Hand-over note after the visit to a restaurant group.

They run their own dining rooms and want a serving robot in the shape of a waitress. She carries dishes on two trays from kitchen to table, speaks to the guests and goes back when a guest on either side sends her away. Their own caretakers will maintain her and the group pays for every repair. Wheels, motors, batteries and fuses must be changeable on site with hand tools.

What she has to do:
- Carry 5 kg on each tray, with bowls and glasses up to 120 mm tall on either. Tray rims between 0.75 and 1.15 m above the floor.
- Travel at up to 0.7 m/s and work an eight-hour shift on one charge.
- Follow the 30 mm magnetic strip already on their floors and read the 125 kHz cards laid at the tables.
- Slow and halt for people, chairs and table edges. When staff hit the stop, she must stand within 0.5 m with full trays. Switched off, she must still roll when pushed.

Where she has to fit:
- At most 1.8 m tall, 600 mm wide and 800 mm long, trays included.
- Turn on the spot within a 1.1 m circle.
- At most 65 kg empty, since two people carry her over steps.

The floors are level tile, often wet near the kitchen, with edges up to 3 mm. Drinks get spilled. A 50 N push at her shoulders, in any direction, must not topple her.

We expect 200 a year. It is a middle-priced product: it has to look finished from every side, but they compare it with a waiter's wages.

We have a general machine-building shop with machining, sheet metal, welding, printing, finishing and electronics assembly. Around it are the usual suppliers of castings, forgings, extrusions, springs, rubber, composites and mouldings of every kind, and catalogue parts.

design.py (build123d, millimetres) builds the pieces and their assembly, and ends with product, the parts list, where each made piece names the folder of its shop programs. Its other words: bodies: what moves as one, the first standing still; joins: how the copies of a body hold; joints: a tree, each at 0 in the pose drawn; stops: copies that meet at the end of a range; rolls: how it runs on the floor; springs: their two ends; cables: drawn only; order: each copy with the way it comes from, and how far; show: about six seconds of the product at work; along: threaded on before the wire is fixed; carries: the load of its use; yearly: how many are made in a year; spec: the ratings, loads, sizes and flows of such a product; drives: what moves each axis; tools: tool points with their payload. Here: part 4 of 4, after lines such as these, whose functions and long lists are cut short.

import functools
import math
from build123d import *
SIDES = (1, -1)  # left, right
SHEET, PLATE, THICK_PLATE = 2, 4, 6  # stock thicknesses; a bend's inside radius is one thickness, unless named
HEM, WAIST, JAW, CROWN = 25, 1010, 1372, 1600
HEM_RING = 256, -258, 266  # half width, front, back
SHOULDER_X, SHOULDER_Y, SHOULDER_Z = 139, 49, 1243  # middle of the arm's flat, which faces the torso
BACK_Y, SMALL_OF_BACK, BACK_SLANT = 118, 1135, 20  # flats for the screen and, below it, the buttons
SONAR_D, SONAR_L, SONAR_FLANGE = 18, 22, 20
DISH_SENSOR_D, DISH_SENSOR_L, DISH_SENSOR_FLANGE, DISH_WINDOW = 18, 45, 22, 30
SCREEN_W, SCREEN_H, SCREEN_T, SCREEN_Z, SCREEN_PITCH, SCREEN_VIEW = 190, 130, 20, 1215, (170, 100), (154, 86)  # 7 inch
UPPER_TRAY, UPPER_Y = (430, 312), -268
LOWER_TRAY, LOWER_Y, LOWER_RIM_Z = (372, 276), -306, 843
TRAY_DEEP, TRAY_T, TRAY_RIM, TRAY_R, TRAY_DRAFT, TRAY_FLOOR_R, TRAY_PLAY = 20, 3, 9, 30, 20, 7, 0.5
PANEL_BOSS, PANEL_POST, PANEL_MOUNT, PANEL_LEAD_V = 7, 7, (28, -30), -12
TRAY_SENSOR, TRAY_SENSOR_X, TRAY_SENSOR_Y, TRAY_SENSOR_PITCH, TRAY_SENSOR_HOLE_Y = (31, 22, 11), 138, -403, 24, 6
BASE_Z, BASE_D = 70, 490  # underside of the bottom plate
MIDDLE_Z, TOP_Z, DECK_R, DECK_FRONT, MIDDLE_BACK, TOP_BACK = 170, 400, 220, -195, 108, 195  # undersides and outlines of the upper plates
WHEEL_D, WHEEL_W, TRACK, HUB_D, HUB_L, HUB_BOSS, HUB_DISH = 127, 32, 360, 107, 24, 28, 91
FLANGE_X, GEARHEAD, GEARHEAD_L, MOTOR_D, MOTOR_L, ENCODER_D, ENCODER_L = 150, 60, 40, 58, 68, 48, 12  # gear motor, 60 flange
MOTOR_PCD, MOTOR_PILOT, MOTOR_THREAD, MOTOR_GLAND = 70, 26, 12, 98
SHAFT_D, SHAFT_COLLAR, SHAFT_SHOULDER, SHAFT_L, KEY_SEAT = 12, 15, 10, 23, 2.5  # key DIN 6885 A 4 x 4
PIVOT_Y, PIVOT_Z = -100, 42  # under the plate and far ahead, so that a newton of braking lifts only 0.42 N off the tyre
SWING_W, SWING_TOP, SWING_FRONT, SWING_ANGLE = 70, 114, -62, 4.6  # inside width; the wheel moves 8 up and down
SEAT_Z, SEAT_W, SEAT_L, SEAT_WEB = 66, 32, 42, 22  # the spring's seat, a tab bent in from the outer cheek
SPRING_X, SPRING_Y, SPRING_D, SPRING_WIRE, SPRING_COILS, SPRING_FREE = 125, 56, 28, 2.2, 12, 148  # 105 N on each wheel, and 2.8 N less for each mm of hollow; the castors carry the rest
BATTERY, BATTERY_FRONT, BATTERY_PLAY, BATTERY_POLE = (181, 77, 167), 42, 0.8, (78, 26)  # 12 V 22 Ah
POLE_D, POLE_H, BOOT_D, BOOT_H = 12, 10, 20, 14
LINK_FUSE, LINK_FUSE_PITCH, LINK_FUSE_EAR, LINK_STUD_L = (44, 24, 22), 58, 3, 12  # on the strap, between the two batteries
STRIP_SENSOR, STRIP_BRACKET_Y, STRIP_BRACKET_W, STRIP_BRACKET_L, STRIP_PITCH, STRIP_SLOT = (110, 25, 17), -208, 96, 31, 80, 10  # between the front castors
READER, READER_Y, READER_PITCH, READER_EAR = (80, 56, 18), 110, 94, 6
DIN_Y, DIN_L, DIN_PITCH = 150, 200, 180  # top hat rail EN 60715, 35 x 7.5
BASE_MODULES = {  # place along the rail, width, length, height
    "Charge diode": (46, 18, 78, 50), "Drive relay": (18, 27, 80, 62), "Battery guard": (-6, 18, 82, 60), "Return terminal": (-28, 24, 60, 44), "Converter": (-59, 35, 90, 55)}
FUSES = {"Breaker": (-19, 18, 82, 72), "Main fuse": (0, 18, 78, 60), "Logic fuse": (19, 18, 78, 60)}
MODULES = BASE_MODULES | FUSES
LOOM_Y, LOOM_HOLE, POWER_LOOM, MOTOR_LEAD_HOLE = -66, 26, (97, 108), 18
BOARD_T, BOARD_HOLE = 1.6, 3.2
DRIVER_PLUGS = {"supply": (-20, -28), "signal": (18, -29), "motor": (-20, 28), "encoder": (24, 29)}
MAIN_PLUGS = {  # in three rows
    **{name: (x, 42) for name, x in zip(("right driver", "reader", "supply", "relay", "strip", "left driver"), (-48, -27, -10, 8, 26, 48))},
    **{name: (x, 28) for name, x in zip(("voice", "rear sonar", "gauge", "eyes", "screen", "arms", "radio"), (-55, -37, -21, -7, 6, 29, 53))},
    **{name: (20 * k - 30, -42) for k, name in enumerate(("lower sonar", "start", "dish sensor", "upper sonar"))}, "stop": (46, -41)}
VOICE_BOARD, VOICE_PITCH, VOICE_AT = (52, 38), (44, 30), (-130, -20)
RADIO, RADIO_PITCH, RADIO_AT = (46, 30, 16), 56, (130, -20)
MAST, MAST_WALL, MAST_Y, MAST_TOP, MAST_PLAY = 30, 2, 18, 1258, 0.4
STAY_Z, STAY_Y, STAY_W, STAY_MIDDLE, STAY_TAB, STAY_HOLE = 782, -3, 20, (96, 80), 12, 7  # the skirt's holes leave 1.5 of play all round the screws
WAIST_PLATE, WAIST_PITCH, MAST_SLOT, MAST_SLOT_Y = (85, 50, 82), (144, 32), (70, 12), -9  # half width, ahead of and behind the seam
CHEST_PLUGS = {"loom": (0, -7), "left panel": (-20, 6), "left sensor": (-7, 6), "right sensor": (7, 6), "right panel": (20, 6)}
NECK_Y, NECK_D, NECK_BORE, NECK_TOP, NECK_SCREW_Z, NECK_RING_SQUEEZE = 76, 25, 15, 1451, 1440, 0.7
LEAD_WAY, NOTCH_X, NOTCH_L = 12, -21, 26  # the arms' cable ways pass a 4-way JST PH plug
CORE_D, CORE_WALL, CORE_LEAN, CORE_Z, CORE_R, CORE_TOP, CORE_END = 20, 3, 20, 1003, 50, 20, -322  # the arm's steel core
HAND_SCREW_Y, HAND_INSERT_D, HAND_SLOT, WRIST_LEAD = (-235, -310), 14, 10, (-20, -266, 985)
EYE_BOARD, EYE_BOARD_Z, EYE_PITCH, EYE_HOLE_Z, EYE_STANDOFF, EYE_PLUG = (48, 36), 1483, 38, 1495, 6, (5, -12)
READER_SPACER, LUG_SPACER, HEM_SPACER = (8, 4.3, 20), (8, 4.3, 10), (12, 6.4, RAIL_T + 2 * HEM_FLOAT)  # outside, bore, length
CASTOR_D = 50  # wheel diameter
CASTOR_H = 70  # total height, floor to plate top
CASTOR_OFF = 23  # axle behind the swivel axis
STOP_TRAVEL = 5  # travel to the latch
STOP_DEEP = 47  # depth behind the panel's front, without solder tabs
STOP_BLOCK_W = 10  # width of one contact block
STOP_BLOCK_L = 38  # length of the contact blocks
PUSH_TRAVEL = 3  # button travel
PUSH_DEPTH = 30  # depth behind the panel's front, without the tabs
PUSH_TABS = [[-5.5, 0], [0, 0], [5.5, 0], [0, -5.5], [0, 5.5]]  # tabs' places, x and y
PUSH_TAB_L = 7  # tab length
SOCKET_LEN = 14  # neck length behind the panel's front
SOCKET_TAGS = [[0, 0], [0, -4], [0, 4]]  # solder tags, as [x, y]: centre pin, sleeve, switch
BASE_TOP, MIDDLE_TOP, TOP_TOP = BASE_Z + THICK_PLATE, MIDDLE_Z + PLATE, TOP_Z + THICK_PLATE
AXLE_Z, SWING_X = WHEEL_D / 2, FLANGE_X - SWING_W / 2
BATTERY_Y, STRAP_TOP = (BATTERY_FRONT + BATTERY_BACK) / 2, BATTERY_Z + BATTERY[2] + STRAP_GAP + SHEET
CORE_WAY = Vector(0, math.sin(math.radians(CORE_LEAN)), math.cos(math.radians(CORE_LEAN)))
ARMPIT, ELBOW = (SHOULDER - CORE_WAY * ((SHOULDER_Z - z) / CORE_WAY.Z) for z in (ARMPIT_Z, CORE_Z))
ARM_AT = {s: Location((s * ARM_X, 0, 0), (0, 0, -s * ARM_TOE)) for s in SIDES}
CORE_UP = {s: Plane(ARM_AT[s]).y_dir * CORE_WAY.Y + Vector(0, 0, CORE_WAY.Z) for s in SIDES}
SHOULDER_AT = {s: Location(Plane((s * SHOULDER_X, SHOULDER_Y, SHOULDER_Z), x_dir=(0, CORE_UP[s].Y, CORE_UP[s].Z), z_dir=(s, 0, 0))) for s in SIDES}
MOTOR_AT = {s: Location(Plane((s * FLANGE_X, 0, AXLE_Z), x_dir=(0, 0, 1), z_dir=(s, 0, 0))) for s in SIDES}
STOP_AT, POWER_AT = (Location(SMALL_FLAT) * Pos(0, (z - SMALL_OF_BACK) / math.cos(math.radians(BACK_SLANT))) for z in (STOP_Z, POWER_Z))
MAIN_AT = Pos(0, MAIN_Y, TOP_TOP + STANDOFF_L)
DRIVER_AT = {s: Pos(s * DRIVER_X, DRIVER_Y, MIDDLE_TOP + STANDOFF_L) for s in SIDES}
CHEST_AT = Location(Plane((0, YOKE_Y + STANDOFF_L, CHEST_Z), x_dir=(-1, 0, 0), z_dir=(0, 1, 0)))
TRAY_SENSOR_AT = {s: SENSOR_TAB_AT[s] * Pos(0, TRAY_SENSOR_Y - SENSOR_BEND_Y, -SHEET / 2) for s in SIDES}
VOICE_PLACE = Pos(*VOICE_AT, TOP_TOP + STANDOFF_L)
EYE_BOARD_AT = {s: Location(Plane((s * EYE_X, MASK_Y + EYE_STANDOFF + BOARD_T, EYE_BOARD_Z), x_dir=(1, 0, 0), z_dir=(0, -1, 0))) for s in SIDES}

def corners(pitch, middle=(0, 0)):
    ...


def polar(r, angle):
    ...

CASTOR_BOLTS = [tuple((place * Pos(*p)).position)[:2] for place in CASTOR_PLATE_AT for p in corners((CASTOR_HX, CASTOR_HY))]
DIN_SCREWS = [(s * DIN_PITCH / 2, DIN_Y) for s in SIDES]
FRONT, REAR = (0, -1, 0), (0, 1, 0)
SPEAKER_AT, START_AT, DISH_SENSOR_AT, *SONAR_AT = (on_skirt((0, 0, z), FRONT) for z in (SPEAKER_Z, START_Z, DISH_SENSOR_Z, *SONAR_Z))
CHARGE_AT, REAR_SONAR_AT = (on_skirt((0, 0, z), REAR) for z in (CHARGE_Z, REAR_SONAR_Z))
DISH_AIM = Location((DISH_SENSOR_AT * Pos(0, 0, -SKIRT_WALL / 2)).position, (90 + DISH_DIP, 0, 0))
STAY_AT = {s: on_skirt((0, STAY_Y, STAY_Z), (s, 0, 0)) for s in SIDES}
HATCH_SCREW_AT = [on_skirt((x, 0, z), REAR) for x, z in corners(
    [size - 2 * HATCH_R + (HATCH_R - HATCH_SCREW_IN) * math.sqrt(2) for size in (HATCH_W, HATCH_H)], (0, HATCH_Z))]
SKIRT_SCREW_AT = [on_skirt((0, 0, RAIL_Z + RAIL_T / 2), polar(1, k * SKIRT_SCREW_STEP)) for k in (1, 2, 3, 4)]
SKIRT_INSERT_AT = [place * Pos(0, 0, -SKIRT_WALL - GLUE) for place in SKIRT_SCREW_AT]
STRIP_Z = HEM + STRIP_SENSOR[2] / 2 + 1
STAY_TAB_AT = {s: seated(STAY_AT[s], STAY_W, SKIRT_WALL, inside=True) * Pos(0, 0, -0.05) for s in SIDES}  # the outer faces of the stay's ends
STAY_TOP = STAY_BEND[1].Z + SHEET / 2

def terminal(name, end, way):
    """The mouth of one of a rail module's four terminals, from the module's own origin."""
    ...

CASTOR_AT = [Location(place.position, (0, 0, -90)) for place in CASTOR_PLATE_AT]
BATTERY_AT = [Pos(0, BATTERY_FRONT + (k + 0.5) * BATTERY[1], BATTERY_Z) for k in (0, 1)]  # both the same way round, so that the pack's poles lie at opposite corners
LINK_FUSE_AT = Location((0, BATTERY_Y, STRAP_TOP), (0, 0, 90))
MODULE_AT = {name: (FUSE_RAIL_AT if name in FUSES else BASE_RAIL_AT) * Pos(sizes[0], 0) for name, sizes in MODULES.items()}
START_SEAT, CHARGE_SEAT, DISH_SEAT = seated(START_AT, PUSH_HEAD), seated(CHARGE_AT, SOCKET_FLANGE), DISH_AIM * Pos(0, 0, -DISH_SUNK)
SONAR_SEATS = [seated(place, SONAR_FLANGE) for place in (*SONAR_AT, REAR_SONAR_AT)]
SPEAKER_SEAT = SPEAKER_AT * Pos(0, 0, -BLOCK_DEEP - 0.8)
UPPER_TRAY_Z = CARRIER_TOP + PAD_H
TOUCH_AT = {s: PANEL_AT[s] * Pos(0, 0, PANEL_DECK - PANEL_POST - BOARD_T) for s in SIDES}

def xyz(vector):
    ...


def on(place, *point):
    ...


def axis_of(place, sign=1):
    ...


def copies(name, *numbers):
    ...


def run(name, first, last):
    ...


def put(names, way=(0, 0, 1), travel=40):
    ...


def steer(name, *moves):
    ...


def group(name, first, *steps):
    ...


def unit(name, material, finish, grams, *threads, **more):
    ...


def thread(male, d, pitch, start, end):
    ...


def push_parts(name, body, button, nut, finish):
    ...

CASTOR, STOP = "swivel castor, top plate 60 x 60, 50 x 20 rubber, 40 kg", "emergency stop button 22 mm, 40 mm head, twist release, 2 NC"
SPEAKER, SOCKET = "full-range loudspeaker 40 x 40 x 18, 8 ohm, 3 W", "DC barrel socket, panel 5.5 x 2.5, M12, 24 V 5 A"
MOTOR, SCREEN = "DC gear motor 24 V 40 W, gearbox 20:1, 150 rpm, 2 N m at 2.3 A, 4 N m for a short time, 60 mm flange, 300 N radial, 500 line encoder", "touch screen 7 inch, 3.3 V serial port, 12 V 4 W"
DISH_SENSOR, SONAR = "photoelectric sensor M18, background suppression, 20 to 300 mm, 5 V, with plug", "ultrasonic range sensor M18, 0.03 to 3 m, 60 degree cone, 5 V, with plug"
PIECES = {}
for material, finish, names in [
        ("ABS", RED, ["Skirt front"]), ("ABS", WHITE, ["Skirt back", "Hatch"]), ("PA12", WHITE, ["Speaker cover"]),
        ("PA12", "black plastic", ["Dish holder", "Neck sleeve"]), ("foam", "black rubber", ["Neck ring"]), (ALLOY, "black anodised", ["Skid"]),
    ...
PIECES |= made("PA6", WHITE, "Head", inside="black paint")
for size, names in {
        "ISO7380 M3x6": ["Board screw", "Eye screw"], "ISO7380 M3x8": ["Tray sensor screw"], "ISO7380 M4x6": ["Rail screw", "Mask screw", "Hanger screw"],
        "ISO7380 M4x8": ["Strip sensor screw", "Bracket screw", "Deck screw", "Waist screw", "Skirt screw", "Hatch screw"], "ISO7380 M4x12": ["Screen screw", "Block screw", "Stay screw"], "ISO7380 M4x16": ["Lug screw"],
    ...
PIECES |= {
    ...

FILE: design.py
    "Card reader": unit("RFID card reader 125 kHz, 12 V 1 W", "ABS", "grey plastic", 110),
    "Mounting rail": unit("top hat rail EN 60715, 35 x 7.5 x 200", "zinc steel", "zinc steel", 70), "Fuse rail": unit("top hat rail EN 60715, 35 x 7.5 x 60", "zinc steel", "zinc steel", 21),
    **{name: unit(f"rail fuse holder with fuse 10 x 38, {amps} A", "pa6", "light grey plastic", 60) for name, amps in (("Main fuse", 16), ("Logic fuse", 4))},
    "Drive relay": unit("rail relay, coil 12 V 0.9 W, contact 30 V 16 A", "pa6", "blue plastic", 75),
    "Breaker": unit("rail circuit breaker, DC 10 A", "pa6", "white plastic", 110),
    "Charge diode": unit("rail diode module, silicon, 100 V 6 A, with keyed plug", "pa6", "green plastic", 40),
    "Battery guard": unit("rail low-voltage disconnect, 24 V 10 A, off at 22 V, 1.5 mA when off", "pa6", "grey plastic", 60),
    "Return terminal": unit("rail distribution terminal, 32 A", "pa6", "blue plastic", 45),
    "Converter": unit("rail DC-DC converter, 24 V to 12 V, 30 W", "pc", "dark grey plastic", 130),
    "Voice board": unit("voice player module with 3 W amplifier, 5 V", "FR4", "blue plastic", 14),
    "Radio": unit("radio receiver 433 MHz, 5 V", "ABS", "black plastic", 28),
    "Screen case": unit(SCREEN, "ABS", "white plastic", 330), "Screen glass": unit(SCREEN, "glass", "black plastic", 90),
    "Sonar": unit(SONAR, "ABS", "black plastic", 12, thread(True, 18, 1, (0, 0, 0), (0, 0, -SONAR_L))), "Sonar nut": unit(SONAR, "ABS", "black plastic", 2, thread(False, 18, 1, (0, 0, 0), (0, 0, 4))),
    "Dish sensor": unit(DISH_SENSOR, "ABS", "black plastic", 22, thread(True, 18, 1, (0, 0, 0), (0, 0, -DISH_SENSOR_L))),
    "Dish sensor nut": unit(DISH_SENSOR, "ABS", "black plastic", 2, thread(False, 18, 1, (0, 0, 0), (0, 0, 4))),
    "Tray sensor": unit("time-of-flight sensor 31 x 22 x 11, 8 x 8 zones, 60 degree field, 0.02 to 2 m, 5 V, CAN bus, 4-way JST GH plug", "ABS", "black plastic", 12, *(thread(False, 3, 0.5, (s * TRAY_SENSOR_PITCH / 2, TRAY_SENSOR_HOLE_Y, 0), (s * TRAY_SENSOR_PITCH / 2, TRAY_SENSOR_HOLE_Y, -TRAY_SENSOR[2])) for s in SIDES)),
    "Stop button body": unit(STOP, "pa6", "black plastic", 14, thread(True, 22, 1.5, (0, 0, -13), (0, 0, -0.5))), "Stop button head": unit(STOP, "pa6", "red plastic", 14),
    "Stop button nut": unit(STOP, "pa6", "grey plastic", 4, thread(False, 22, 1.5, (0, 0, -8), (0, 0, -2))), "Stop button contacts": unit(STOP, "pa6", "grey plastic", 28),
    **push_parts("panel push button 22 mm, latching, flush, 5 A", "Power switch body", "Power switch button", "Power switch nut", "stainless steel"),
    **push_parts("panel push button 22 mm, momentary, flush, 5 A, lit 12 V", "Start button ring", "Start button", "Start button nut", "#3858ff plastic"),
    "Speaker frame": unit(SPEAKER, "zinc steel", "zinc steel", 27), "Speaker magnet": unit(SPEAKER, "hard ferrite", "black ferrite", 16),
    "Speaker cone": unit(SPEAKER, "paper", "black paper", 0.8, flexible=True), "Speaker terminals": unit(SPEAKER, "tinned brass on fibre board", "tin", 0.38),
    "Charge socket body": unit(SOCKET, "pa6, glass-filled", "black plastic", 2.01, thread(True, 12, 1, (0, 0, -14), (0, 0, 0))),
    "Charge socket contacts": unit(SOCKET, "brass, nickel-plated", "nickel", 0.55),
    "Charge socket nut": unit(SOCKET, "brass, nickel-plated", "nickel", 2.07, thread(False, 12, 1, (0, 0, -6.3), (0, 0, -2)))}

HANDS = [(1, 1, "left"), (-1, 2, "right")]  # side, number of its copies, name
CASTOR_NAMES = ["front left", "front right", "rear left", "rear right"]
BODIES, JOINTS, STOPS = {"frame": []}, [], []
for s, n, hand in HANDS:
    BODIES[f"{hand} swing arm"] = [f"Swing arm {hand}-1", f"Gear motor-{n}", *run("Motor screw", 4 * n - 3, 4 * n), f"Pivot pin-{n}", f"Pin clip-{n}"]
    BODIES[f"{hand} wheel"] = [f"{name}-{n}" for name in ("Motor shaft", "Key", "Wheel hub", "Tyre", "Wheel washer", "Wheel screw")]
    JOINTS += [{"name": f"{hand} suspension", "type": "hinge", "on": "frame", "moves": f"{hand} swing arm", "at": [s * SWING_X, PIVOT_Y, PIVOT_Z], "axis": [1, 0, 0], "range": [-SWING_ANGLE, SWING_ANGLE]},
               {"name": f"{hand} wheel", "type": "hinge", "on": f"{hand} swing arm", "moves": f"{hand} wheel", "at": [s * TRACK / 2, 0, AXLE_Z], "axis": [1, 0, 0]}]
    STOPS += [{"joint": f"{hand} suspension", "at": way * SWING_ANGLE, "between": [f"Swing arm {hand}-1", f"Buffer-{k}"]} for way, k in ((1, n), (-1, n + 2))]
for n, (name, place) in enumerate(zip(CASTOR_NAMES, CASTOR_AT), 1):
    BODIES |= {f"{name} fork": [f"Castor fork-{n}"], f"{name} castor": [f"Castor wheel-{n}"]}
    JOINTS += [{"name": f"{name} swivel", "type": "hinge", "on": "frame", "moves": f"{name} fork", "at": xyz(place.position), "axis": [0, 0, 1]},
               {"name": f"{name} castor", "type": "hinge", "on": f"{name} fork", "moves": f"{name} castor", "at": xyz(on(place, -CASTOR_OFF, 0, CASTOR_D / 2 - CASTOR_H)), "axis": [1, 0, 0]}]
for name, copy, place, travel in (("stop", "Stop button head-1", STOP_AT, STOP_TRAVEL), ("power", "Power switch button-1", POWER_AT, PUSH_TRAVEL), ("start", "Start button-1", START_SEAT, PUSH_TRAVEL)):
    BODIES[f"{name} button"] = [copy]
    JOINTS += [{"name": name, "type": "slide", "on": "frame", "moves": f"{name} button", "at": xyz(place.position), "axis": xyz(axis_of(place, -1)), "range": [0, travel]}]

JOINS = [
    *([name, "Mast-1", "weld"] for name in ("Mast foot-1", "Skirt stay-1", "Waist plate-1", "Yoke-1")), ["Neck tube-1", "Yoke-1", "weld"],  # MIG, in a jig
    *([name, "Lower frame-1", "weld"] for name in run("Hanger", 1, 2)),  # TIG, from below
    *([name, "Skirt stay-1", "press"] for name in run("Stay nut", 1, 2) + run("Shelf nut", 1, 2)), *([name, "Eye mask-1", "press"] for name in run("Eye standoff", 1, 4)),
    *([name, "Carrier-1", "press"] for name in run("Hanger nut", 1, 4)), *([name, "Battery strap-1", "press"] for name in run("Fuse stud", 1, 2)),
    # The inserts are knurled and melted in
    *([name, "Torso-1", "press"] for name in run("Torso insert", 1, 8)), *([name, "Hatch frame-1", "press"] for name in run("Hatch insert", 1, 4)),
    *([name, "Hem rail back-1", "press"] for name in run("Hem insert", 1, 4)), *([name, "Neck sleeve-1", "press"] for name in run("Mask insert", 1, 2)),
    # The grommets have a lip behind the plate
    *([name, plate, "press"] for name, plate in zip(run("Loom grommet", 1, 4), ("Bottom plate-1", "Middle plate-1", "Top plate-1", "Top plate-1"))),
    *([name, "Middle plate-1", "press"] for name in run("Motor grommet", 1, 2)), ["Neck grommet-1", "Yoke-1", "press"],
    ["Slot grommet-1", "Skirt stay-1", "press"], ["Slot grommet-2", "Waist plate-1", "press"], *([name, "Mast-1", "tie"] for name in run("Loom tie", 1, 3)),
    *([f"{name}-1", "Fuse rail-1" if name in FUSES else "Mounting rail-1", "snap"] for name in MODULES), ["Strap foam-1", "Battery strap-1", "glue"],
    *([f"Pole boot-{2 * n - k}", f"Battery-{n}", "press"] for n in (1, 2) for k in (0, 1)),
    ["Neck ring-1", "Torso-1", "press"], ["Neck sleeve-1", "Head-1", "glue"], *([name, "Skirt back-1", "glue"] for name in ("Hatch frame-1", "Waist lug-1")),
    *([name, "Skirt front-1", "glue"] for name in ("Hem rail front-1", "Seam rail-1", "Seam rail-2", "Speaker block-1", "Speaker cover-1", "Dish holder-1")),
    ["Visor foot-1", "Visor-1", "glue"], *([name, other, how] for name in run("Magnet", 1, 3) for other, how in (("Visor foot-1", "glue"), ("Eye mask-1", "magnet"))),
    *([name, "Carrier-1", "glue"] for name in run("Tray pad", 1, 9)),
    *(["Upper tray-1", name, "rests"] for name in run("Tray pad", 1, 9)), ["Lower tray-1", "Lower frame-1", "rests"]]
for s, n, hand in HANDS:
    JOINS += [
        [f"Shoulder bar-{n}", f"Shoulder flange-{n}", "weld"], *([name, f"Pivot block-{n}", "press"] for name in run("Pivot bush", 2 * n - 1, 2 * n)),
        *([name, f"Shoulder block-{n}", "press"] for name in (f"Core pin-{n}", *run("Shoulder dowel", 2 * n - 1, 2 * n))), [f"Hanger grommet-{n}", f"Hanger-{n}", "press"],
        [f"Tyre-{n}", f"Wheel hub-{n}", "glue"], *([name, f"Spring post-{n}", "glue"] for name in copies("Buffer", n, n + 2)),
        [f"Wheel screw-{n}", f"Motor shaft-{n}", "glue"],  # thread locker, which all plain screws of running gear and shoulders get too
        [f"Upper arm {hand}-1", f"Shoulder block-{n}", "glue"], [f"Upper arm {hand}-1", f"Forearm {hand}-1", "glue"],  # epoxy on primed nylon; the core carries the load
        [f"Eye-{n}", "Eye mask-1", "glue"], [f"Panel face-{n}", f"Panel case-{n}", "glue"], [f"Panel key-{n}", f"Panel case-{n}", "glue"], [f"Key foam-{n}", f"Panel key-{n}", "glue"]]

BELOW = (0, 0, -1)
ORDER = [{"put": ["Bottom plate-1"]}, put("Loom grommet-1")]
ORDER += [put([f"Castor {part}-{n}" for part in ("plate", "fork", "wheel")], BELOW) for n in (1, 2, 3, 4)]
ORDER += [
    put(run("Castor bolt", 1, 16), travel=18),
    *(steer(f"Castor nut-{k + 1}", (0, 0, -9), Vector(*bolt, BASE_Z) - CASTOR_AT[k // 4].position, (0, 0, -60)) for k, bolt in enumerate(CASTOR_BOLTS)),
    put(run("Skid", 1, 8), BELOW), put(run("Skid screw", 1, 8), BELOW, 70),
    group("strip sensor", "Strip bracket-1", put("Strip sensor-1", FRONT), put(run("Strip sensor screw", 1, 2), REAR)), put("@strip sensor", BELOW), put(run("Bracket screw", 1, 2), BELOW),
    put(run("Reader spacer", 1, 2), BELOW), put("Card reader-1", BELOW), put(run("Reader screw", 1, 2), BELOW)]
for s, n, hand in HANDS:
    out, back = (s, 0, 0), (-s, 0, 0)
    ORDER += [
        group(f"{hand} pivot", f"Pivot block-{n}", put(f"Pivot bush-{2 * n - 1}", (1, 0, 0)), put(f"Pivot bush-{2 * n}", (-1, 0, 0))), put(f"@{hand} pivot", BELOW),
        put(run("Pivot screw", 2 * n - 1, 2 * n)),
        put(f"Swing arm {hand}-1", BELOW, 90), put(f"Pivot pin-{n}", back, 85), put(f"Pin clip-{n}", travel=15),
        group(f"{hand} post", f"Spring post-{n}", put(f"Buffer-{n}", BELOW)), put(f"@{hand} post"),
        put(f"Buffer-{n + 2}", BELOW), put(f"Post washer-{n}", BELOW), put(f"Post screw-{n}", BELOW), put(f"Spring-{n}", travel=110)]
ORDER += [
    put(run("Lower pillar", 1, 4)), put(run("Bottom screw", 1, 4), BELOW), put("Battery tray-1"), put("Middle plate-1"), put(run("Post screw", 3, 4)), put(run("Pillar stud", 1, 4)),
    put(["Loom grommet-2", *run("Motor grommet", 1, 2)]),
    put("Battery-1", travel=110), put("Battery-2", travel=180), group("strap", "Battery strap-1", put(run("Fuse stud", 1, 2), BELOW, 15), put("Strap foam-1", BELOW)),
    put("@strap", travel=180), put(run("Strap screw", 1, 2), travel=180), put("Battery fuse-1"), put(run("Fuse nut", 1, 2)), put(run("Pole boot", 1, 4)),
    put(run("Standoff", 1, 8)), put(run("Driver board", 1, 2)), put(run("Board screw", 1, 8)),
    put(run("Upper pillar", 1, 4)), put("Top plate-1"), put(run("Top screw", 1, 4)), put(run("Loom grommet", 3, 4))]
for s, n, hand in HANDS:  # motors and wheels go in from below, with the base on blocks, and come out the same way
    out = s, 0, 0
    ORDER += [
        {"put": [f"Gear motor-{n}", f"Motor shaft-{n}"], "path": [[-s * (PLATE + 1), 0, 0], [0, 0, -80]]}, put(run("Motor screw", 4 * n - 3, 4 * n), out, 15), put(f"Key-{n}", travel=15),
        group(f"{hand} tyre and hub", f"Wheel hub-{n}", put(f"Tyre-{n}", out)), steer(f"@{hand} tyre and hub", (s * (SHAFT_L + 1), 0, 0), (0, 0, -WHEEL_D)),
        steer(f"Wheel washer-{n}", (s * WHEEL_W / 2, 0, 0), (0, 0, -WHEEL_D)), put(f"Wheel screw-{n}", out)]
ORDER += [
    put("Mounting rail-1"), put(run("Rail screw", 1, 2)), put([f"{name}-1" for name in BASE_MODULES]),
    put(run("Standoff", 9, 17)), put(["Main board-1", "Voice board-1", "Radio-1"]), put(run("Board screw", 9, 17)), put(run("Deck screw", 5, 6)),
    group("mast", "Mast-1", put("Mast foot-1", BELOW), put("Skirt stay-1", travel=500), put("Waist plate-1", travel=270), put("Yoke-1", REAR), put("Neck tube-1"), put("Neck grommet-1", BELOW, 15),
          put(run("Slot grommet", 1, 2), travel=15), put(run("Shelf nut", 1, 2), BELOW, 5), *(put(f"Stay nut-{n}", axis_of(STAY_TAB_AT[s], -1), 5) for s, n, _ in HANDS)),
    put("@mast"), put(run("Mast bolt", 1, 4)), put(run("Mast nut", 1, 4), BELOW), put("Fuse rail-1"), put(run("Rail screw", 3, 4)), put([f"{name}-1" for name in FUSES]),
    # The whole loom is laid and plugged into the main board here; its free ends wait for the chest board, screen, eyes and skirts.
    {"put": run("Loom tie", 1, 3), "in_place": "tied"}, put("Drip cover-1", travel=70), put(run("Deck screw", 1, 4)),
    group("torso", "Torso-1", put(run("Torso insert", 1, 4), BELOW), put(run("Torso insert", 5, 8), REAR)),
    steer("@torso", (0, 0, 90), (0, 46, 85), (0, 0, 280)), put(run("Waist screw", 1, 4), BELOW), put("Neck ring-1", travel=90),
    put(["Power switch body-1", "Power switch button-1"], axis_of(POWER_AT), 45), steer("Power switch nut-1", axis_of(POWER_AT, -35), (0, 22, 60), (0, 0, 90), (0, 70, 0)),
    put(["Stop button body-1", "Stop button head-1"], axis_of(STOP_AT)), steer("Stop button nut-1", axis_of(STOP_AT, -15), (0, 0, 100), (0, 70, 0)),
    steer("Stop button contacts-1", axis_of(STOP_AT, -5), (0, 0, 90), (0, 90, 0)),
    put(run("Standoff", 18, 21), REAR, 90), put("Chest board-1", REAR, 80), put(run("Board screw", 18, 21), REAR, 80),
    group("back hem", "Hem rail back-1", *(put(f"Hem insert-{n}", axis_of(place), 10) for n, place in enumerate(SKIRT_INSERT_AT, 1))), put("@back hem"),
    put(run("Lug post", 1, 2), BELOW, 15), put(run("Lug washer", 1, 2), BELOW, 15), put(run("Lug screw", 1, 2), BELOW, 20),
    group("speaker", "Speaker block-1", put([f"Speaker {part}-1" for part in ("frame", "magnet", "cone", "terminals")], axis_of(SPEAKER_AT, -1), 12), put(run("Speaker screw", 1, 4), axis_of(SPEAKER_AT, -1), 10)),
    group("skirt front", "Skirt front-1", put("Hem rail front-1", REAR, 260), put(run("Seam rail", 1, 2), REAR), put("@speaker", REAR, 100), put("Speaker cover-1", FRONT),
          put(["Start button ring-1", "Start button-1"], axis_of(START_AT), 45), put("Start button nut-1", axis_of(START_AT, -1)),
          put("Dish holder-1", axis_of(DISH_SENSOR_AT, -1)), put("Dish sensor-1", axis_of(DISH_AIM), 65), put("Dish sensor nut-1", axis_of(DISH_AIM, -1), 45),
          *(put(f"{name}-{n}", axis_of(place, way)) for n, place in enumerate(SONAR_AT, 1) for name, way in (("Sonar", 1), ("Sonar nut", -1)))),
    put("@skirt front", FRONT, 260), *(steer(f"Block screw-{n}", (0, 0, -15), (25 * s, 0, 0), (0, 160, 0)) for s, n, _ in HANDS),
    put(run("Hem post", 1, 5)), put(run("Hem washer", 1, 5)), put(run("Hem screw", 1, 5), travel=45),
    group("hatch frame", "Hatch frame-1", *(put(f"Hatch insert-{n}", axis_of(place), 10) for n, place in enumerate(HATCH_SCREW_AT, 1))),
    group("skirt back", "Skirt back-1", put("@hatch frame", FRONT, 150), put("Waist lug-1", FRONT, 100), put("Sonar-3", axis_of(REAR_SONAR_AT)), put("Sonar nut-3", axis_of(REAR_SONAR_AT, -1)),
          put(["Charge socket body-1", "Charge socket contacts-1"], axis_of(CHARGE_AT)), put("Charge socket nut-1", axis_of(CHARGE_AT, -1))),
    # The back skirt is hung on its posts, and the rear hem rail lifted from below, past the plate's rim, until it meets its screws.
    put("@skirt back", REAR, 280), *(put(f"Skirt screw-{n}", axis_of(place)) for n, place in enumerate(SKIRT_SCREW_AT, 1)),
    *(put(f"Stay {name}-{n}", axis_of(STAY_AT[s])) for s, n, _ in HANDS for name in ("washer", "screw")),
    put("Hatch-1", REAR), *(put(f"Hatch screw-{n}", axis_of(place)) for n, place in enumerate(HATCH_SCREW_AT, 1))]
for s, n, hand in HANDS:
    out, back = (s, 0, 0), (-s, 0, 0)
    ORDER += [
        group(f"{hand} block", f"Shoulder block-{n}", put(run("Shoulder dowel", 2 * n - 1, 2 * n), back, 15)), group(f"{hand} shoulder", f"Upper arm {hand}-1", put(f"@{hand} block", back, 60)),
        group(f"{hand} bar", f"Shoulder bar-{n}", put(f"Shoulder flange-{n}", out)),
        # Both leads of the arm, with their plugs on, are laid through the shells before these are pushed together.
        group(f"{hand} arm", f"Arm core {hand}-1", put(f"Forearm {hand}-1", -Plane(ARM_AT[s]).y_dir, 320), put(f"@{hand} shoulder", CORE_UP[s], 320),
              put(f"Core pin-{n}", back, 60), put(f"Core screw-{n}", back), put(f"@{hand} bar", back), put(run("Shoulder screw", 2 * n - 1, 2 * n), back, 20)),
        put(f"@{hand} arm", out, 130), put(run("Yoke screw", 2 * n - 1, 2 * n), REAR, 90)]
ORDER += [
    group("sleeve", "Neck sleeve-1", put(run("Mask insert", 1, 2), FRONT, 10)), group("head", "Head-1", steer("@sleeve", (0, 0, 60), (0, -130, 0))),
    put("@head", travel=90), put("Head washer-1", FRONT, 70), put("Head screw-1", FRONT, 80),
    group("eyes", "Eye mask-1", put(run("Eye standoff", 1, 4), FRONT), put(run("Eye", 1, 2), FRONT), put(run("Eye board", 1, 2), REAR), put(run("Eye screw", 1, 4), REAR)),
    put("@eyes", FRONT, 60), put(run("Mask screw", 1, 2), FRONT),
    group("visor", "Visor-1", put("Visor foot-1", REAR, 60), put(run("Magnet", 1, 3), REAR)), put("@visor", FRONT, 70),
    group("carrier", "Carrier-1", *(put(run("Hanger nut", 2 * n - 1, 2 * n), (-s, 0, 0), 5) for s, n, _ in HANDS), put(run("Tray pad", 1, 9)),
          put(run("Tray sensor", 1, 2), BELOW), put(run("Tray sensor screw", 1, 4), axis_of(TRAY_SENSOR_AT[1]))),
    put(run("Hand insert", 1, 4)), put("@carrier"), put(run("Hand screw", 1, 4)),
    group("cradle", "Lower frame-1", *(put(f"{name}-{n}", (s, 0, 0), 10) for name in ("Hanger", "Hanger grommet") for s, n, _ in HANDS)), put("@cradle", FRONT, 300)]
for s, n, hand in HANDS:
    out, back = (s, 0, 0), (-s, 0, 0)
    ORDER += [
        put(run("Hanger screw", 2 * n - 1, 2 * n), out),
        group(f"{hand} panel", f"Panel case-{n}", put(f"Panel face-{n}", out), put(f"Panel key-{n}", out), put(f"Key foam-{n}", back), put(f"Touch board-{n}", back),
              put(run("Touch board screw", 2 * n - 1, 2 * n), back)),
        put(f"@{hand} panel", out), put(run("Panel screw", 2 * n - 1, 2 * n), back, 15)]
# The screen goes on last: through its opening the arms' leads are plugged in, and the yoke screws tightened with the carrier level.
ORDER += [put(["Screen case-1", "Screen glass-1"], REAR), put(run("Screen screw", 1, 4), REAR), steer("Lower tray-1", (0, 0, 42), (0, -290, 0)), put("Upper tray-1", travel=20)]


def lead(d, colour, *points):
    """A cable along straight runs, bent at over three diameters round each corner."""
    points = [Vector(p) for p in points]
    ways = [(b - a).normalized() for a, b in zip(points, points[1:])]
    through = [(points[0], ways[0])]
    for p, a, b in zip(points[1:], ways, ways[1:]):
        short = 3.3 * d * math.tan(math.radians(a.get_angle(b)) / 2)
        through += [(p - a * short, a), (p + b * short, b)] if short > 1 else [(p, (a + b).normalized())]
    return {"d": d, "finish": f"{colour} rubber", "through": [["frame", xyz(p), xyz(way)] for p, way in [*through, (points[-1], ways[-1])]]}


def at_height(point, z):
    return Vector(point[0], point[1], z) if isinstance(point, tuple) else Vector(point.X, point.Y, z)


def bridge(d, colour, start, z, end):
    """A wire from one terminal up, across and down into another."""
    return lead(d, colour, start, at_height(start, z), at_height(end, z), end)


def main_plug(name):
    return on(MAIN_AT, *MAIN_PLUGS[name], BOARD_T)


def driver_plug(s, name, dx=0):
    return on(DRIVER_AT[s], DRIVER_PLUGS[name][0] + dx, DRIVER_PLUGS[name][1], BOARD_T)


def clamp(name, end, way):
    return on(MODULE_AT[name], *terminal(name, end, way)) - Vector(0, 0, 6)


def pole(k, s):
    return on(BATTERY_AT[k], s * BATTERY_POLE[0], BATTERY_POLE[1], BATTERY[2] - BOOT_H + POLE_H)


LOW_RUN, HIGH_RUN, RAIL_RUN = TOP_TOP + 36, TOP_TOP + 52, TOP_TOP + 105  # heights of the runs under the drip cover and over the rail's modules
DECK_RUN, UNDER_TOP = MIDDLE_TOP + 105, TOP_Z - 40  # and between the plates
FUSE_RUN, SLACK_Z = STAY_TOP + 80, BASE_TOP + 50  # and over the fuses; the back skirt's leads hang down to here, so that it can be drawn off and unplugged


def down_from(name, x, y):
    """From a plug of the main board down through the top plate, at (x, y) in the grommet."""
    plug = main_plug(name)
    return [plug, at_height(plug, LOW_RUN), (x, LOOM_Y + y, LOW_RUN), (x, LOOM_Y + y, UNDER_TOP)]


def to_rail(d, colour, k, end, *start):
    """From the base up through place k of the rear grommet, to a module's terminal."""
    way = Vector(POWER_LOOM) + Vector(polar(7, 45 * k))
    return lead(d, colour, *start, at_height(way, UNDER_TOP), at_height(way, RAIL_RUN), at_height(end, RAIL_RUN), end)


def rising(start):
    return start, at_height(start, DECK_RUN)


def to_main(colour, name, dx, end):
    """From a module's terminal past the mast to a pin of the main board."""
    plug = main_plug(name) + Vector(dx, 0)
    return lead(2.5, colour, plug, at_height(plug, LOW_RUN), (plug.X, LOOM_Y + 10, LOW_RUN), (math.copysign(40, end.X), MAST_Y, RAIL_RUN), at_height(end, RAIL_RUN), end)


def up_mast(x, start):
    """Up the mast's front in the lane at x, from a plug of the main board or from a module's terminal."""
    if start.Y < 0:
        return [start, at_height(start, HIGH_RUN), (x, MAST_SLOT_Y, HIGH_RUN), (x, MAST_SLOT_Y, WAIST + 20)]
    return [start, at_height(start, RAIL_RUN + 10), (math.copysign(40, x), MAST_Y, RAIL_RUN + 10), (x, MAST_SLOT_Y, RAIL_RUN + 60), (x, MAST_SLOT_Y, WAIST + 20)]


def to_fuse(d, x, end, *start):
    """From the base up the mast in the lane at x, to a terminal behind the hatch."""
    return lead(d, "red", *start, (x, MAST_SLOT_Y, STAY_TOP + 25), (x + 2 * MAST / 3, MAST_SLOT_Y + 10, FUSE_RUN), at_height(end, FUSE_RUN), end)


def slack(place, point, depth, x):
    """From behind the back skirt down in a loop, which rises again at x."""
    behind = on(place, *point, -depth - 22)
    return [on(place, *point, -depth), behind, (x / 3, behind.Y, SLACK_Z), (x, behind.Y, SLACK_Z)]


def chest_plug(name):
    """The last run into a socket of the chest board."""
    return [on(CHEST_AT, *CHEST_PLUGS[name], z) for z in (30, BOARD_T)]

def to_skirt(name, place, depth):
    plug = main_plug(name)
    behind = on(place, 0, 0, -depth - 18)
    between = [(plug.X, DECK_FRONT - 12, HIGH_RUN + 40)] if behind.Z > TOP_Z else [(plug.X, DECK_FRONT - 17, behind.Z + 90)]
    return lead(3, "black", plug, at_height(plug, LOW_RUN), (plug.X, between[0][1], LOW_RUN), *between, behind, on(place, 0, 0, -depth))


def down_arm(s, name, k):
    """From the chest board through the shoulder's notch, down the arm beside the core and out under the hand; k is the side of the way that it takes."""
    notch, aside, inboard = (NOTCH_X, 2.5 * k * s), Vector(0, CORE_WAY.Z, -CORE_WAY.Y) * (3 * k), Vector(-16 * s, 0, 0)
    x, y, z = WRIST_LEAD
    return [*chest_plug(name)[::-1], on(SHOULDER_AT[s], *notch, -35), on(SHOULDER_AT[s], *notch, NOTCH_L - 7),
            *(on(ARM_AT[s], *(p + aside + inboard)) for p in (ARMPIT + CORE_WAY * 12, ELBOW + CORE_WAY * 30)),
            *(on(ARM_AT[s], *p) for p in ((inboard.X, ELBOW.Y - 30, CORE_Z - 2 - 2 * k), (s * x, y + 2.5 * k, CORE_Z - 2 - 2 * k), (s * x, y + 2.5 * k, z - 13)))]


def to_back(x, place, point, depth):
    """From a lane round the mast to a terminal behind one of the back's buttons."""
    return [(math.copysign(42, x), MAST_SLOT_Y, WAIST + 60), (math.copysign(42, x), 44, on(place, 0, 0, -depth).Z + 5), on(place, *point, -depth)]


# Supply: two 12 V 22 Ah batteries in series give 24 V. A 30 A fuse in the link between them guards the leads from the poles on; all returns meet at the return terminal.
#   Behind the hatch: the 16 A main fuse, whose carrier also isolates the battery, the 10 A breaker and the 4 A logic fuse.
#   24 V drives, 9.2 A at most: breaker, relay contact, the two driver boards (2.3 A rated; their bridges chop at 4.6 A), a two-core lead to each motor.
#   24 V behind the logic fuse, 0.7 A: power switch, battery guard, then the converter and the main board's battery gauge.
#   Charger, 3 A: socket, diode, logic fuse. The socket is dead without it; with it, the main board's charger input holds the drives off.
#   12 V, 1 A, from the converter to the main board: screen, strip sensor, card reader, start button's lamp, relay coil.
#   5 V, 1 A, from the main board: sonars, dish sensor, eyes, voice board and radio; tray sensors and exit panels through the chest board; encoders through the driver boards.
# A shift of 8 hours at the full 55 W takes 440 of the pack's 530 Wh. At 23 V the main board sends the robot home, at 22 V the battery guard cuts everything off.
# One contact of the stop button lies in series with the drive relay's coil, the other with the coils of the drivers' brake relays; the logic stays on, and waits for the start button.
# At a stop or a loss of power each brake relay falls back and shorts its motor through 4.1 ohm: loaded, she stops from her top speed of 0.7 m/s in 0.28 m, on wet tile in 0.3.
# A second relay, held by a capacitor, opens that short 3 to 8 s later, so that she rolls freely when staff push her. At each switching on the encoders prove both brakes.
# There is no holding brake: she works on level floors. The controller ramps at 0.5 m/s2; the peak torque is for sills.
# Each encoder has its own lead to its driver board, and each driver an eight-core lead to the main board.
# Each voltage has its own family of plugs, and within it each kind of lead its own number of ways, with the rail and the return on the same pins.
# The dish sensor looks along the lower tray's floor. The tray sensors see from 15 degrees above level to 45 below, which takes in table edges, chair backs and
# the way ahead of the lower tray. They send all their zones over a CAN bus: the controller masks floor and tables beside the aisle, and halts if a sensor falls silent.
# The front sonars see the floor from 0.3 m ahead and the skirt's whole width from 0.45 m, so she slows at 1 m and halts at 0.45 m; the third watches the way back.
# She has no bumper: nearer than that a low foot goes unseen, and only a jump in a motor's current or a stalled encoder stops her.
STOP_TERMINALS = corners((STOP_BLOCK_W, STOP_BLOCK_L - 10))
CABLES = [
    *(bridge(4, "red", pole(k, s), STRAP_TOP + 45, on(LINK_FUSE_AT, s * LINK_FUSE[0] / 3, 0, LINK_FUSE[2])) for k, s in ((0, -1), (1, 1))),
    to_fuse(4, 10, clamp("Main fuse", -1, 1), *rising(pole(0, 1)), *((POWER_LOOM[0] + 7, POWER_LOOM[1], z) for z in (UNDER_TOP, RAIL_RUN)), (45, MAST_SLOT_Y, RAIL_RUN + 30), (10, MAST_SLOT_Y, RAIL_RUN + 70)),
    to_rail(4, "black", 1, clamp("Return terminal", -1, 1), *rising(pole(1, -1))),
    *(bridge(3, "red", clamp("Main fuse", 1, way), FUSE_RUN + 3 * way, clamp(name, 1, -way)) for name, way in (("Breaker", 1), ("Logic fuse", -1))),
    to_fuse(3, 15, clamp("Breaker", -1, 1), *up_mast(15, clamp("Drive relay", 1, 1))[:-1]), to_fuse(3, 25, clamp("Logic fuse", -1, -1), *up_mast(25, clamp("Charge diode", -1, 1))[:-1]),
    *(bridge(3, colour, clamp(*start), RAIL_RUN - 10, clamp(*end)) for colour, start, end in (
        ("red", ("Battery guard", 1, -1), ("Converter", 1, 1)), ("black", ("Battery guard", -1, -1), ("Return terminal", -1, -1)),
        ("black", ("Return terminal", 1, -1), ("Converter", 1, -1)), ("black", ("Charge diode", -1, -1), ("Return terminal", -1, 1)))),
    bridge(2.5, "green", clamp("Return terminal", -1, -1), RAIL_RUN - 20, Vector(DIN_SCREWS[1][0] + 4.5, DIN_Y, TOP_TOP + 1)),  # ties the frame to the return
    *(lead(3, colour, *slack(CHARGE_SEAT, SOCKET_TAGS[k], SOCKET_LEN + 3, end.X), (end.X, TOP_BACK + 10, end.Z + 34), at_height(end, end.Z + 34), end)
      for k, colour, end in ((0, "red", clamp("Charge diode", 1, 1)), (1, "black", clamp("Charge diode", 1, -1)))),
    to_main("red", "gauge", 4, clamp("Charge diode", 1, 1)),
    lead(3, "black", *slack(SONAR_SEATS[2], (0, 0), SONAR_L, -75), (-75, TOP_BACK + 15, UNDER_TOP), *down_from("rear sonar", 0, 0)[::-1]),
    to_main("red", "supply", -1.9, clamp("Converter", -1, 1)), to_main("black", "supply", 1.9, clamp("Converter", -1, -1)),
    to_main("red", "gauge", -4, clamp("Converter", 1, 1)), to_main("yellow", "relay", 0.75, clamp("Drive relay", -1, -1)),
    lead(4, "grey", *down_from("strip", 5, -5), (5, LOOM_Y - 5, BASE_Z - 12), (5, STRIP_BRACKET_Y + 50, BASE_Z - 12),
         *((STRIP_BRACKET_W / 2 + 4, STRIP_BRACKET_Y + y, z) for y, z in ((5, BASE_Z - 12), (-18, BASE_Z - 12), (-18, STRIP_Z + STRIP_SENSOR[2] / 2)))),
    lead(4, "grey", *down_from("reader", -5, -5), *((-5, y, BASE_Z - READER_SPACER[2] - READER[2] / 2) for y in (LOOM_Y - 5, READER_Y - READER[1] / 2))),
    to_skirt("lower sonar", SONAR_SEATS[0], SONAR_L), to_skirt("upper sonar", SONAR_SEATS[1], SONAR_L),
    to_skirt("dish sensor", DISH_SEAT, DISH_SENSOR_L), to_skirt("start", START_SEAT, PUSH_DEPTH + PUSH_TAB_L),
    lead(3, "grey", main_plug("voice"), at_height(main_plug("voice"), HIGH_RUN), (main_plug("voice").X, LOOM_Y, HIGH_RUN),
         at_height(on(VOICE_PLACE, 0, -VOICE_PITCH[1] / 2), HIGH_RUN), on(VOICE_PLACE, 0, -VOICE_PITCH[1] / 2, BOARD_T + 7)),
    lead(3, "grey", main_plug("radio"), at_height(main_plug("radio"), HIGH_RUN), (main_plug("radio").X, LOOM_Y, HIGH_RUN),
         (RADIO_AT[0] - RADIO[0] / 4, RADIO_AT[1], HIGH_RUN), (RADIO_AT[0] - RADIO[0] / 4, RADIO_AT[1], TOP_TOP + RADIO[2])),
    lead(3, "black", on(VOICE_PLACE, 0, VOICE_PITCH[1] / 2, BOARD_T + 7), on(VOICE_PLACE, 0, VOICE_PITCH[1] / 2, 60), (-50, -45, STAY_Z), on(SPEAKER_SEAT, 0, -45, -10), on(SPEAKER_SEAT, 0, -17, -9.3)),
    lead(5, "grey", *up_mast(4, main_plug("screen")), (30, MAST_SLOT_Y, SMALL_OF_BACK - 20), (30, 60, SCREEN_Z - 25), (30, BACK_Y, SCREEN_Z - 25)),
    lead(3, "black", *up_mast(-3, main_plug("eyes")), (-30, MAST_SLOT_Y, SMALL_OF_BACK - 20), (-30, 50, SMALL_OF_BACK + 25), (-12, NECK_Y + 20, SCREEN_Z - 15), (0, NECK_Y, SHOULDER_Z), (0, NECK_Y, EYE_BOARD_Z + EYE_PLUG[1]),
         on(EYE_BOARD_AT[1], -EYE_PLUG[0], EYE_PLUG[1], -18), on(EYE_BOARD_AT[1], -EYE_PLUG[0], EYE_PLUG[1], 0)),
    lead(2, "black", *(on(EYE_BOARD_AT[s], *EYE_PLUG, z) for s, z in ((1, 0), (1, -16), (-1, -16), (-1, 0)))),
    lead(5, "grey", *up_mast(-10, main_plug("arms")), (-22, MAST_SLOT_Y, SMALL_OF_BACK - 20), (-22, 45, SMALL_OF_BACK + 25), (0, NECK_Y + 6, SMALL_OF_BACK + 35), *chest_plug("loom")),
    *(lead(3, "red", *start, *to_back(x, POWER_AT, PUSH_TABS[k], PUSH_DEPTH + PUSH_TAB_L - 2)) for x, k, start in (
        (25, 0, [clamp("Logic fuse", -1, 1), at_height(clamp("Logic fuse", -1, 1), FUSE_RUN + 10), (35, MAST_Y, FUSE_RUN + 45), (25, MAST_SLOT_Y, WAIST - 50), (25, MAST_SLOT_Y, WAIST + 20)]),
        (-25, 2, up_mast(-25, clamp("Battery guard", 1, 1))))),
    *(lead(2.5, "yellow", *up_mast(x, start), *to_back(x, STOP_AT, STOP_TERMINALS[k], STOP_DEEP - 1)) for x, k, start in (
        (20, 0, clamp("Drive relay", 1, -1)), (-20, 2, clamp("Converter", -1, 1)), (29, 1, main_plug("stop") + Vector(1.5, 0)), (-29, 3, main_plug("stop") - Vector(1.5, 0))))]
for s, n, hand in HANDS:
    key_pads, sensor_side = on(TOUCH_AT[s], 0, PANEL_LEAD_V, 0), [on(TRAY_SENSOR_AT[s], -s * (TRAY_SENSOR[0] / 2 + out), 0, -TRAY_SENSOR[2] / 2) for out in (22, 0)]
    CABLES += [
        to_rail(3, "red", 8 - n, clamp("Drive relay", -1, 1), *rising(driver_plug(s, "supply", -2.5))), to_rail(3, "black", 6 - n, clamp("Return terminal", 1, s), *rising(driver_plug(s, "supply", 2.5))),
        lead(4, "grey", *down_from(f"{hand} driver", 5 * s, 5), at_height(driver_plug(s, "signal"), DECK_RUN), driver_plug(s, "signal")),
        lead(3, "black", *down_arm(s, f"{hand} panel", 1), key_pads - Vector(25 * s, 0, 0), key_pads),
        lead(3, "black", *down_arm(s, f"{hand} sensor", -1), on(ARM_AT[s], s * WRIST_LEAD[0], CORE_END - 20, WRIST_LEAD[2] - 2), *sensor_side)]
    for d, name, y in ((4, "motor", -2.5), (3, "encoder", 2.5)):  # bowed under the middle plate, for the swing arm's travel
        outlet = on(MOTOR_AT[s], MOTOR_D / 2 + 6, 0, -MOTOR_GLAND) + Vector(0, y)
        cable = bridge(d, "black", at_height(outlet, MIDDLE_Z), MIDDLE_TOP + 50, driver_plug(s, name))
        cable["through"][:0] = [[f"{hand} swing arm", xyz(outlet), [0, 0, 1]], ["frame", xyz(at_height(outlet, (outlet.Z + MIDDLE_Z) / 2) + Vector(0, -12)), [0, 0, 1]]]
        CABLES += [cable]

product = {
    "name": "Restaurant serving robot",
    "yearly": 200,
    "pieces": PIECES,
    "bodies": BODIES,
    "joins": JOINS,
    "joints": JOINTS,
    "stops": STOPS,
    "springs": [{"copy": f"Spring-{n}", "from": [f"{hand} swing arm", [s * SPRING_X, SPRING_Y, SEAT_Z]], "to": ["frame", [s * SPRING_X, SPRING_Y, MIDDLE_Z]]} for s, n, hand in HANDS],
    "rolls": {"along": [0, -1, 0], "wheels": [*([f"{hand} wheel", f"Tyre-{n}"] for _, n, hand in HANDS), *([f"{name} castor", f"Castor wheel-{n}"] for n, name in enumerate(CASTOR_NAMES, 1))]},
    "drives": [{"joint": f"{hand} wheel", "by": [f"Gear motor-{n}", f"Motor shaft-{n}"], "rated": 2, "peak": 4, "speed": 900, "brake": False} for _, n, hand in HANDS],
    "tools": [{"on": "Upper tray-1", "at": [0, UPPER_Y, UPPER_TRAY_Z + TRAY_T], "payload_kg": 5}, {"on": "Lower tray-1", "at": [0, LOWER_Y, LOWER_RIM_Z - TRAY_DEEP + TRAY_T], "payload_kg": 5}],
    "carries": [{"on": ["Upper tray-1"], "newtons": 50}, {"on": ["Lower tray-1"], "newtons": 50}],
    "cables": CABLES,
    "order": ORDER,
    "show": [
        {"light": True, "seconds": 0.4}, {"move": {"start": PUSH_TRAVEL}, "seconds": 0.3}, {"move": {"start": 0}, "seconds": 0.3},
        {"move": {"roll": 500}, "seconds": 1.5}, {"move": {"roll": 620, "left suspension": 4, "right suspension": 4}, "seconds": 0.4},
        {"move": {"roll": 740, "left suspension": 0, "right suspension": 0}, "seconds": 0.4}, {"move": {"roll": 1100}, "seconds": 1.2},
        {"move": {"roll": 1000, **{f"{name} swivel": 180 for name in CASTOR_NAMES}}, "seconds": 0.8}, {"move": {"roll": 600}, "seconds": 1.2}],
    "spec": {"size": [None, 2 * HEM_RING[0], CROWN], "grams": 55000, "volts": 24, "watts": 55, "run_hours": 8},
}
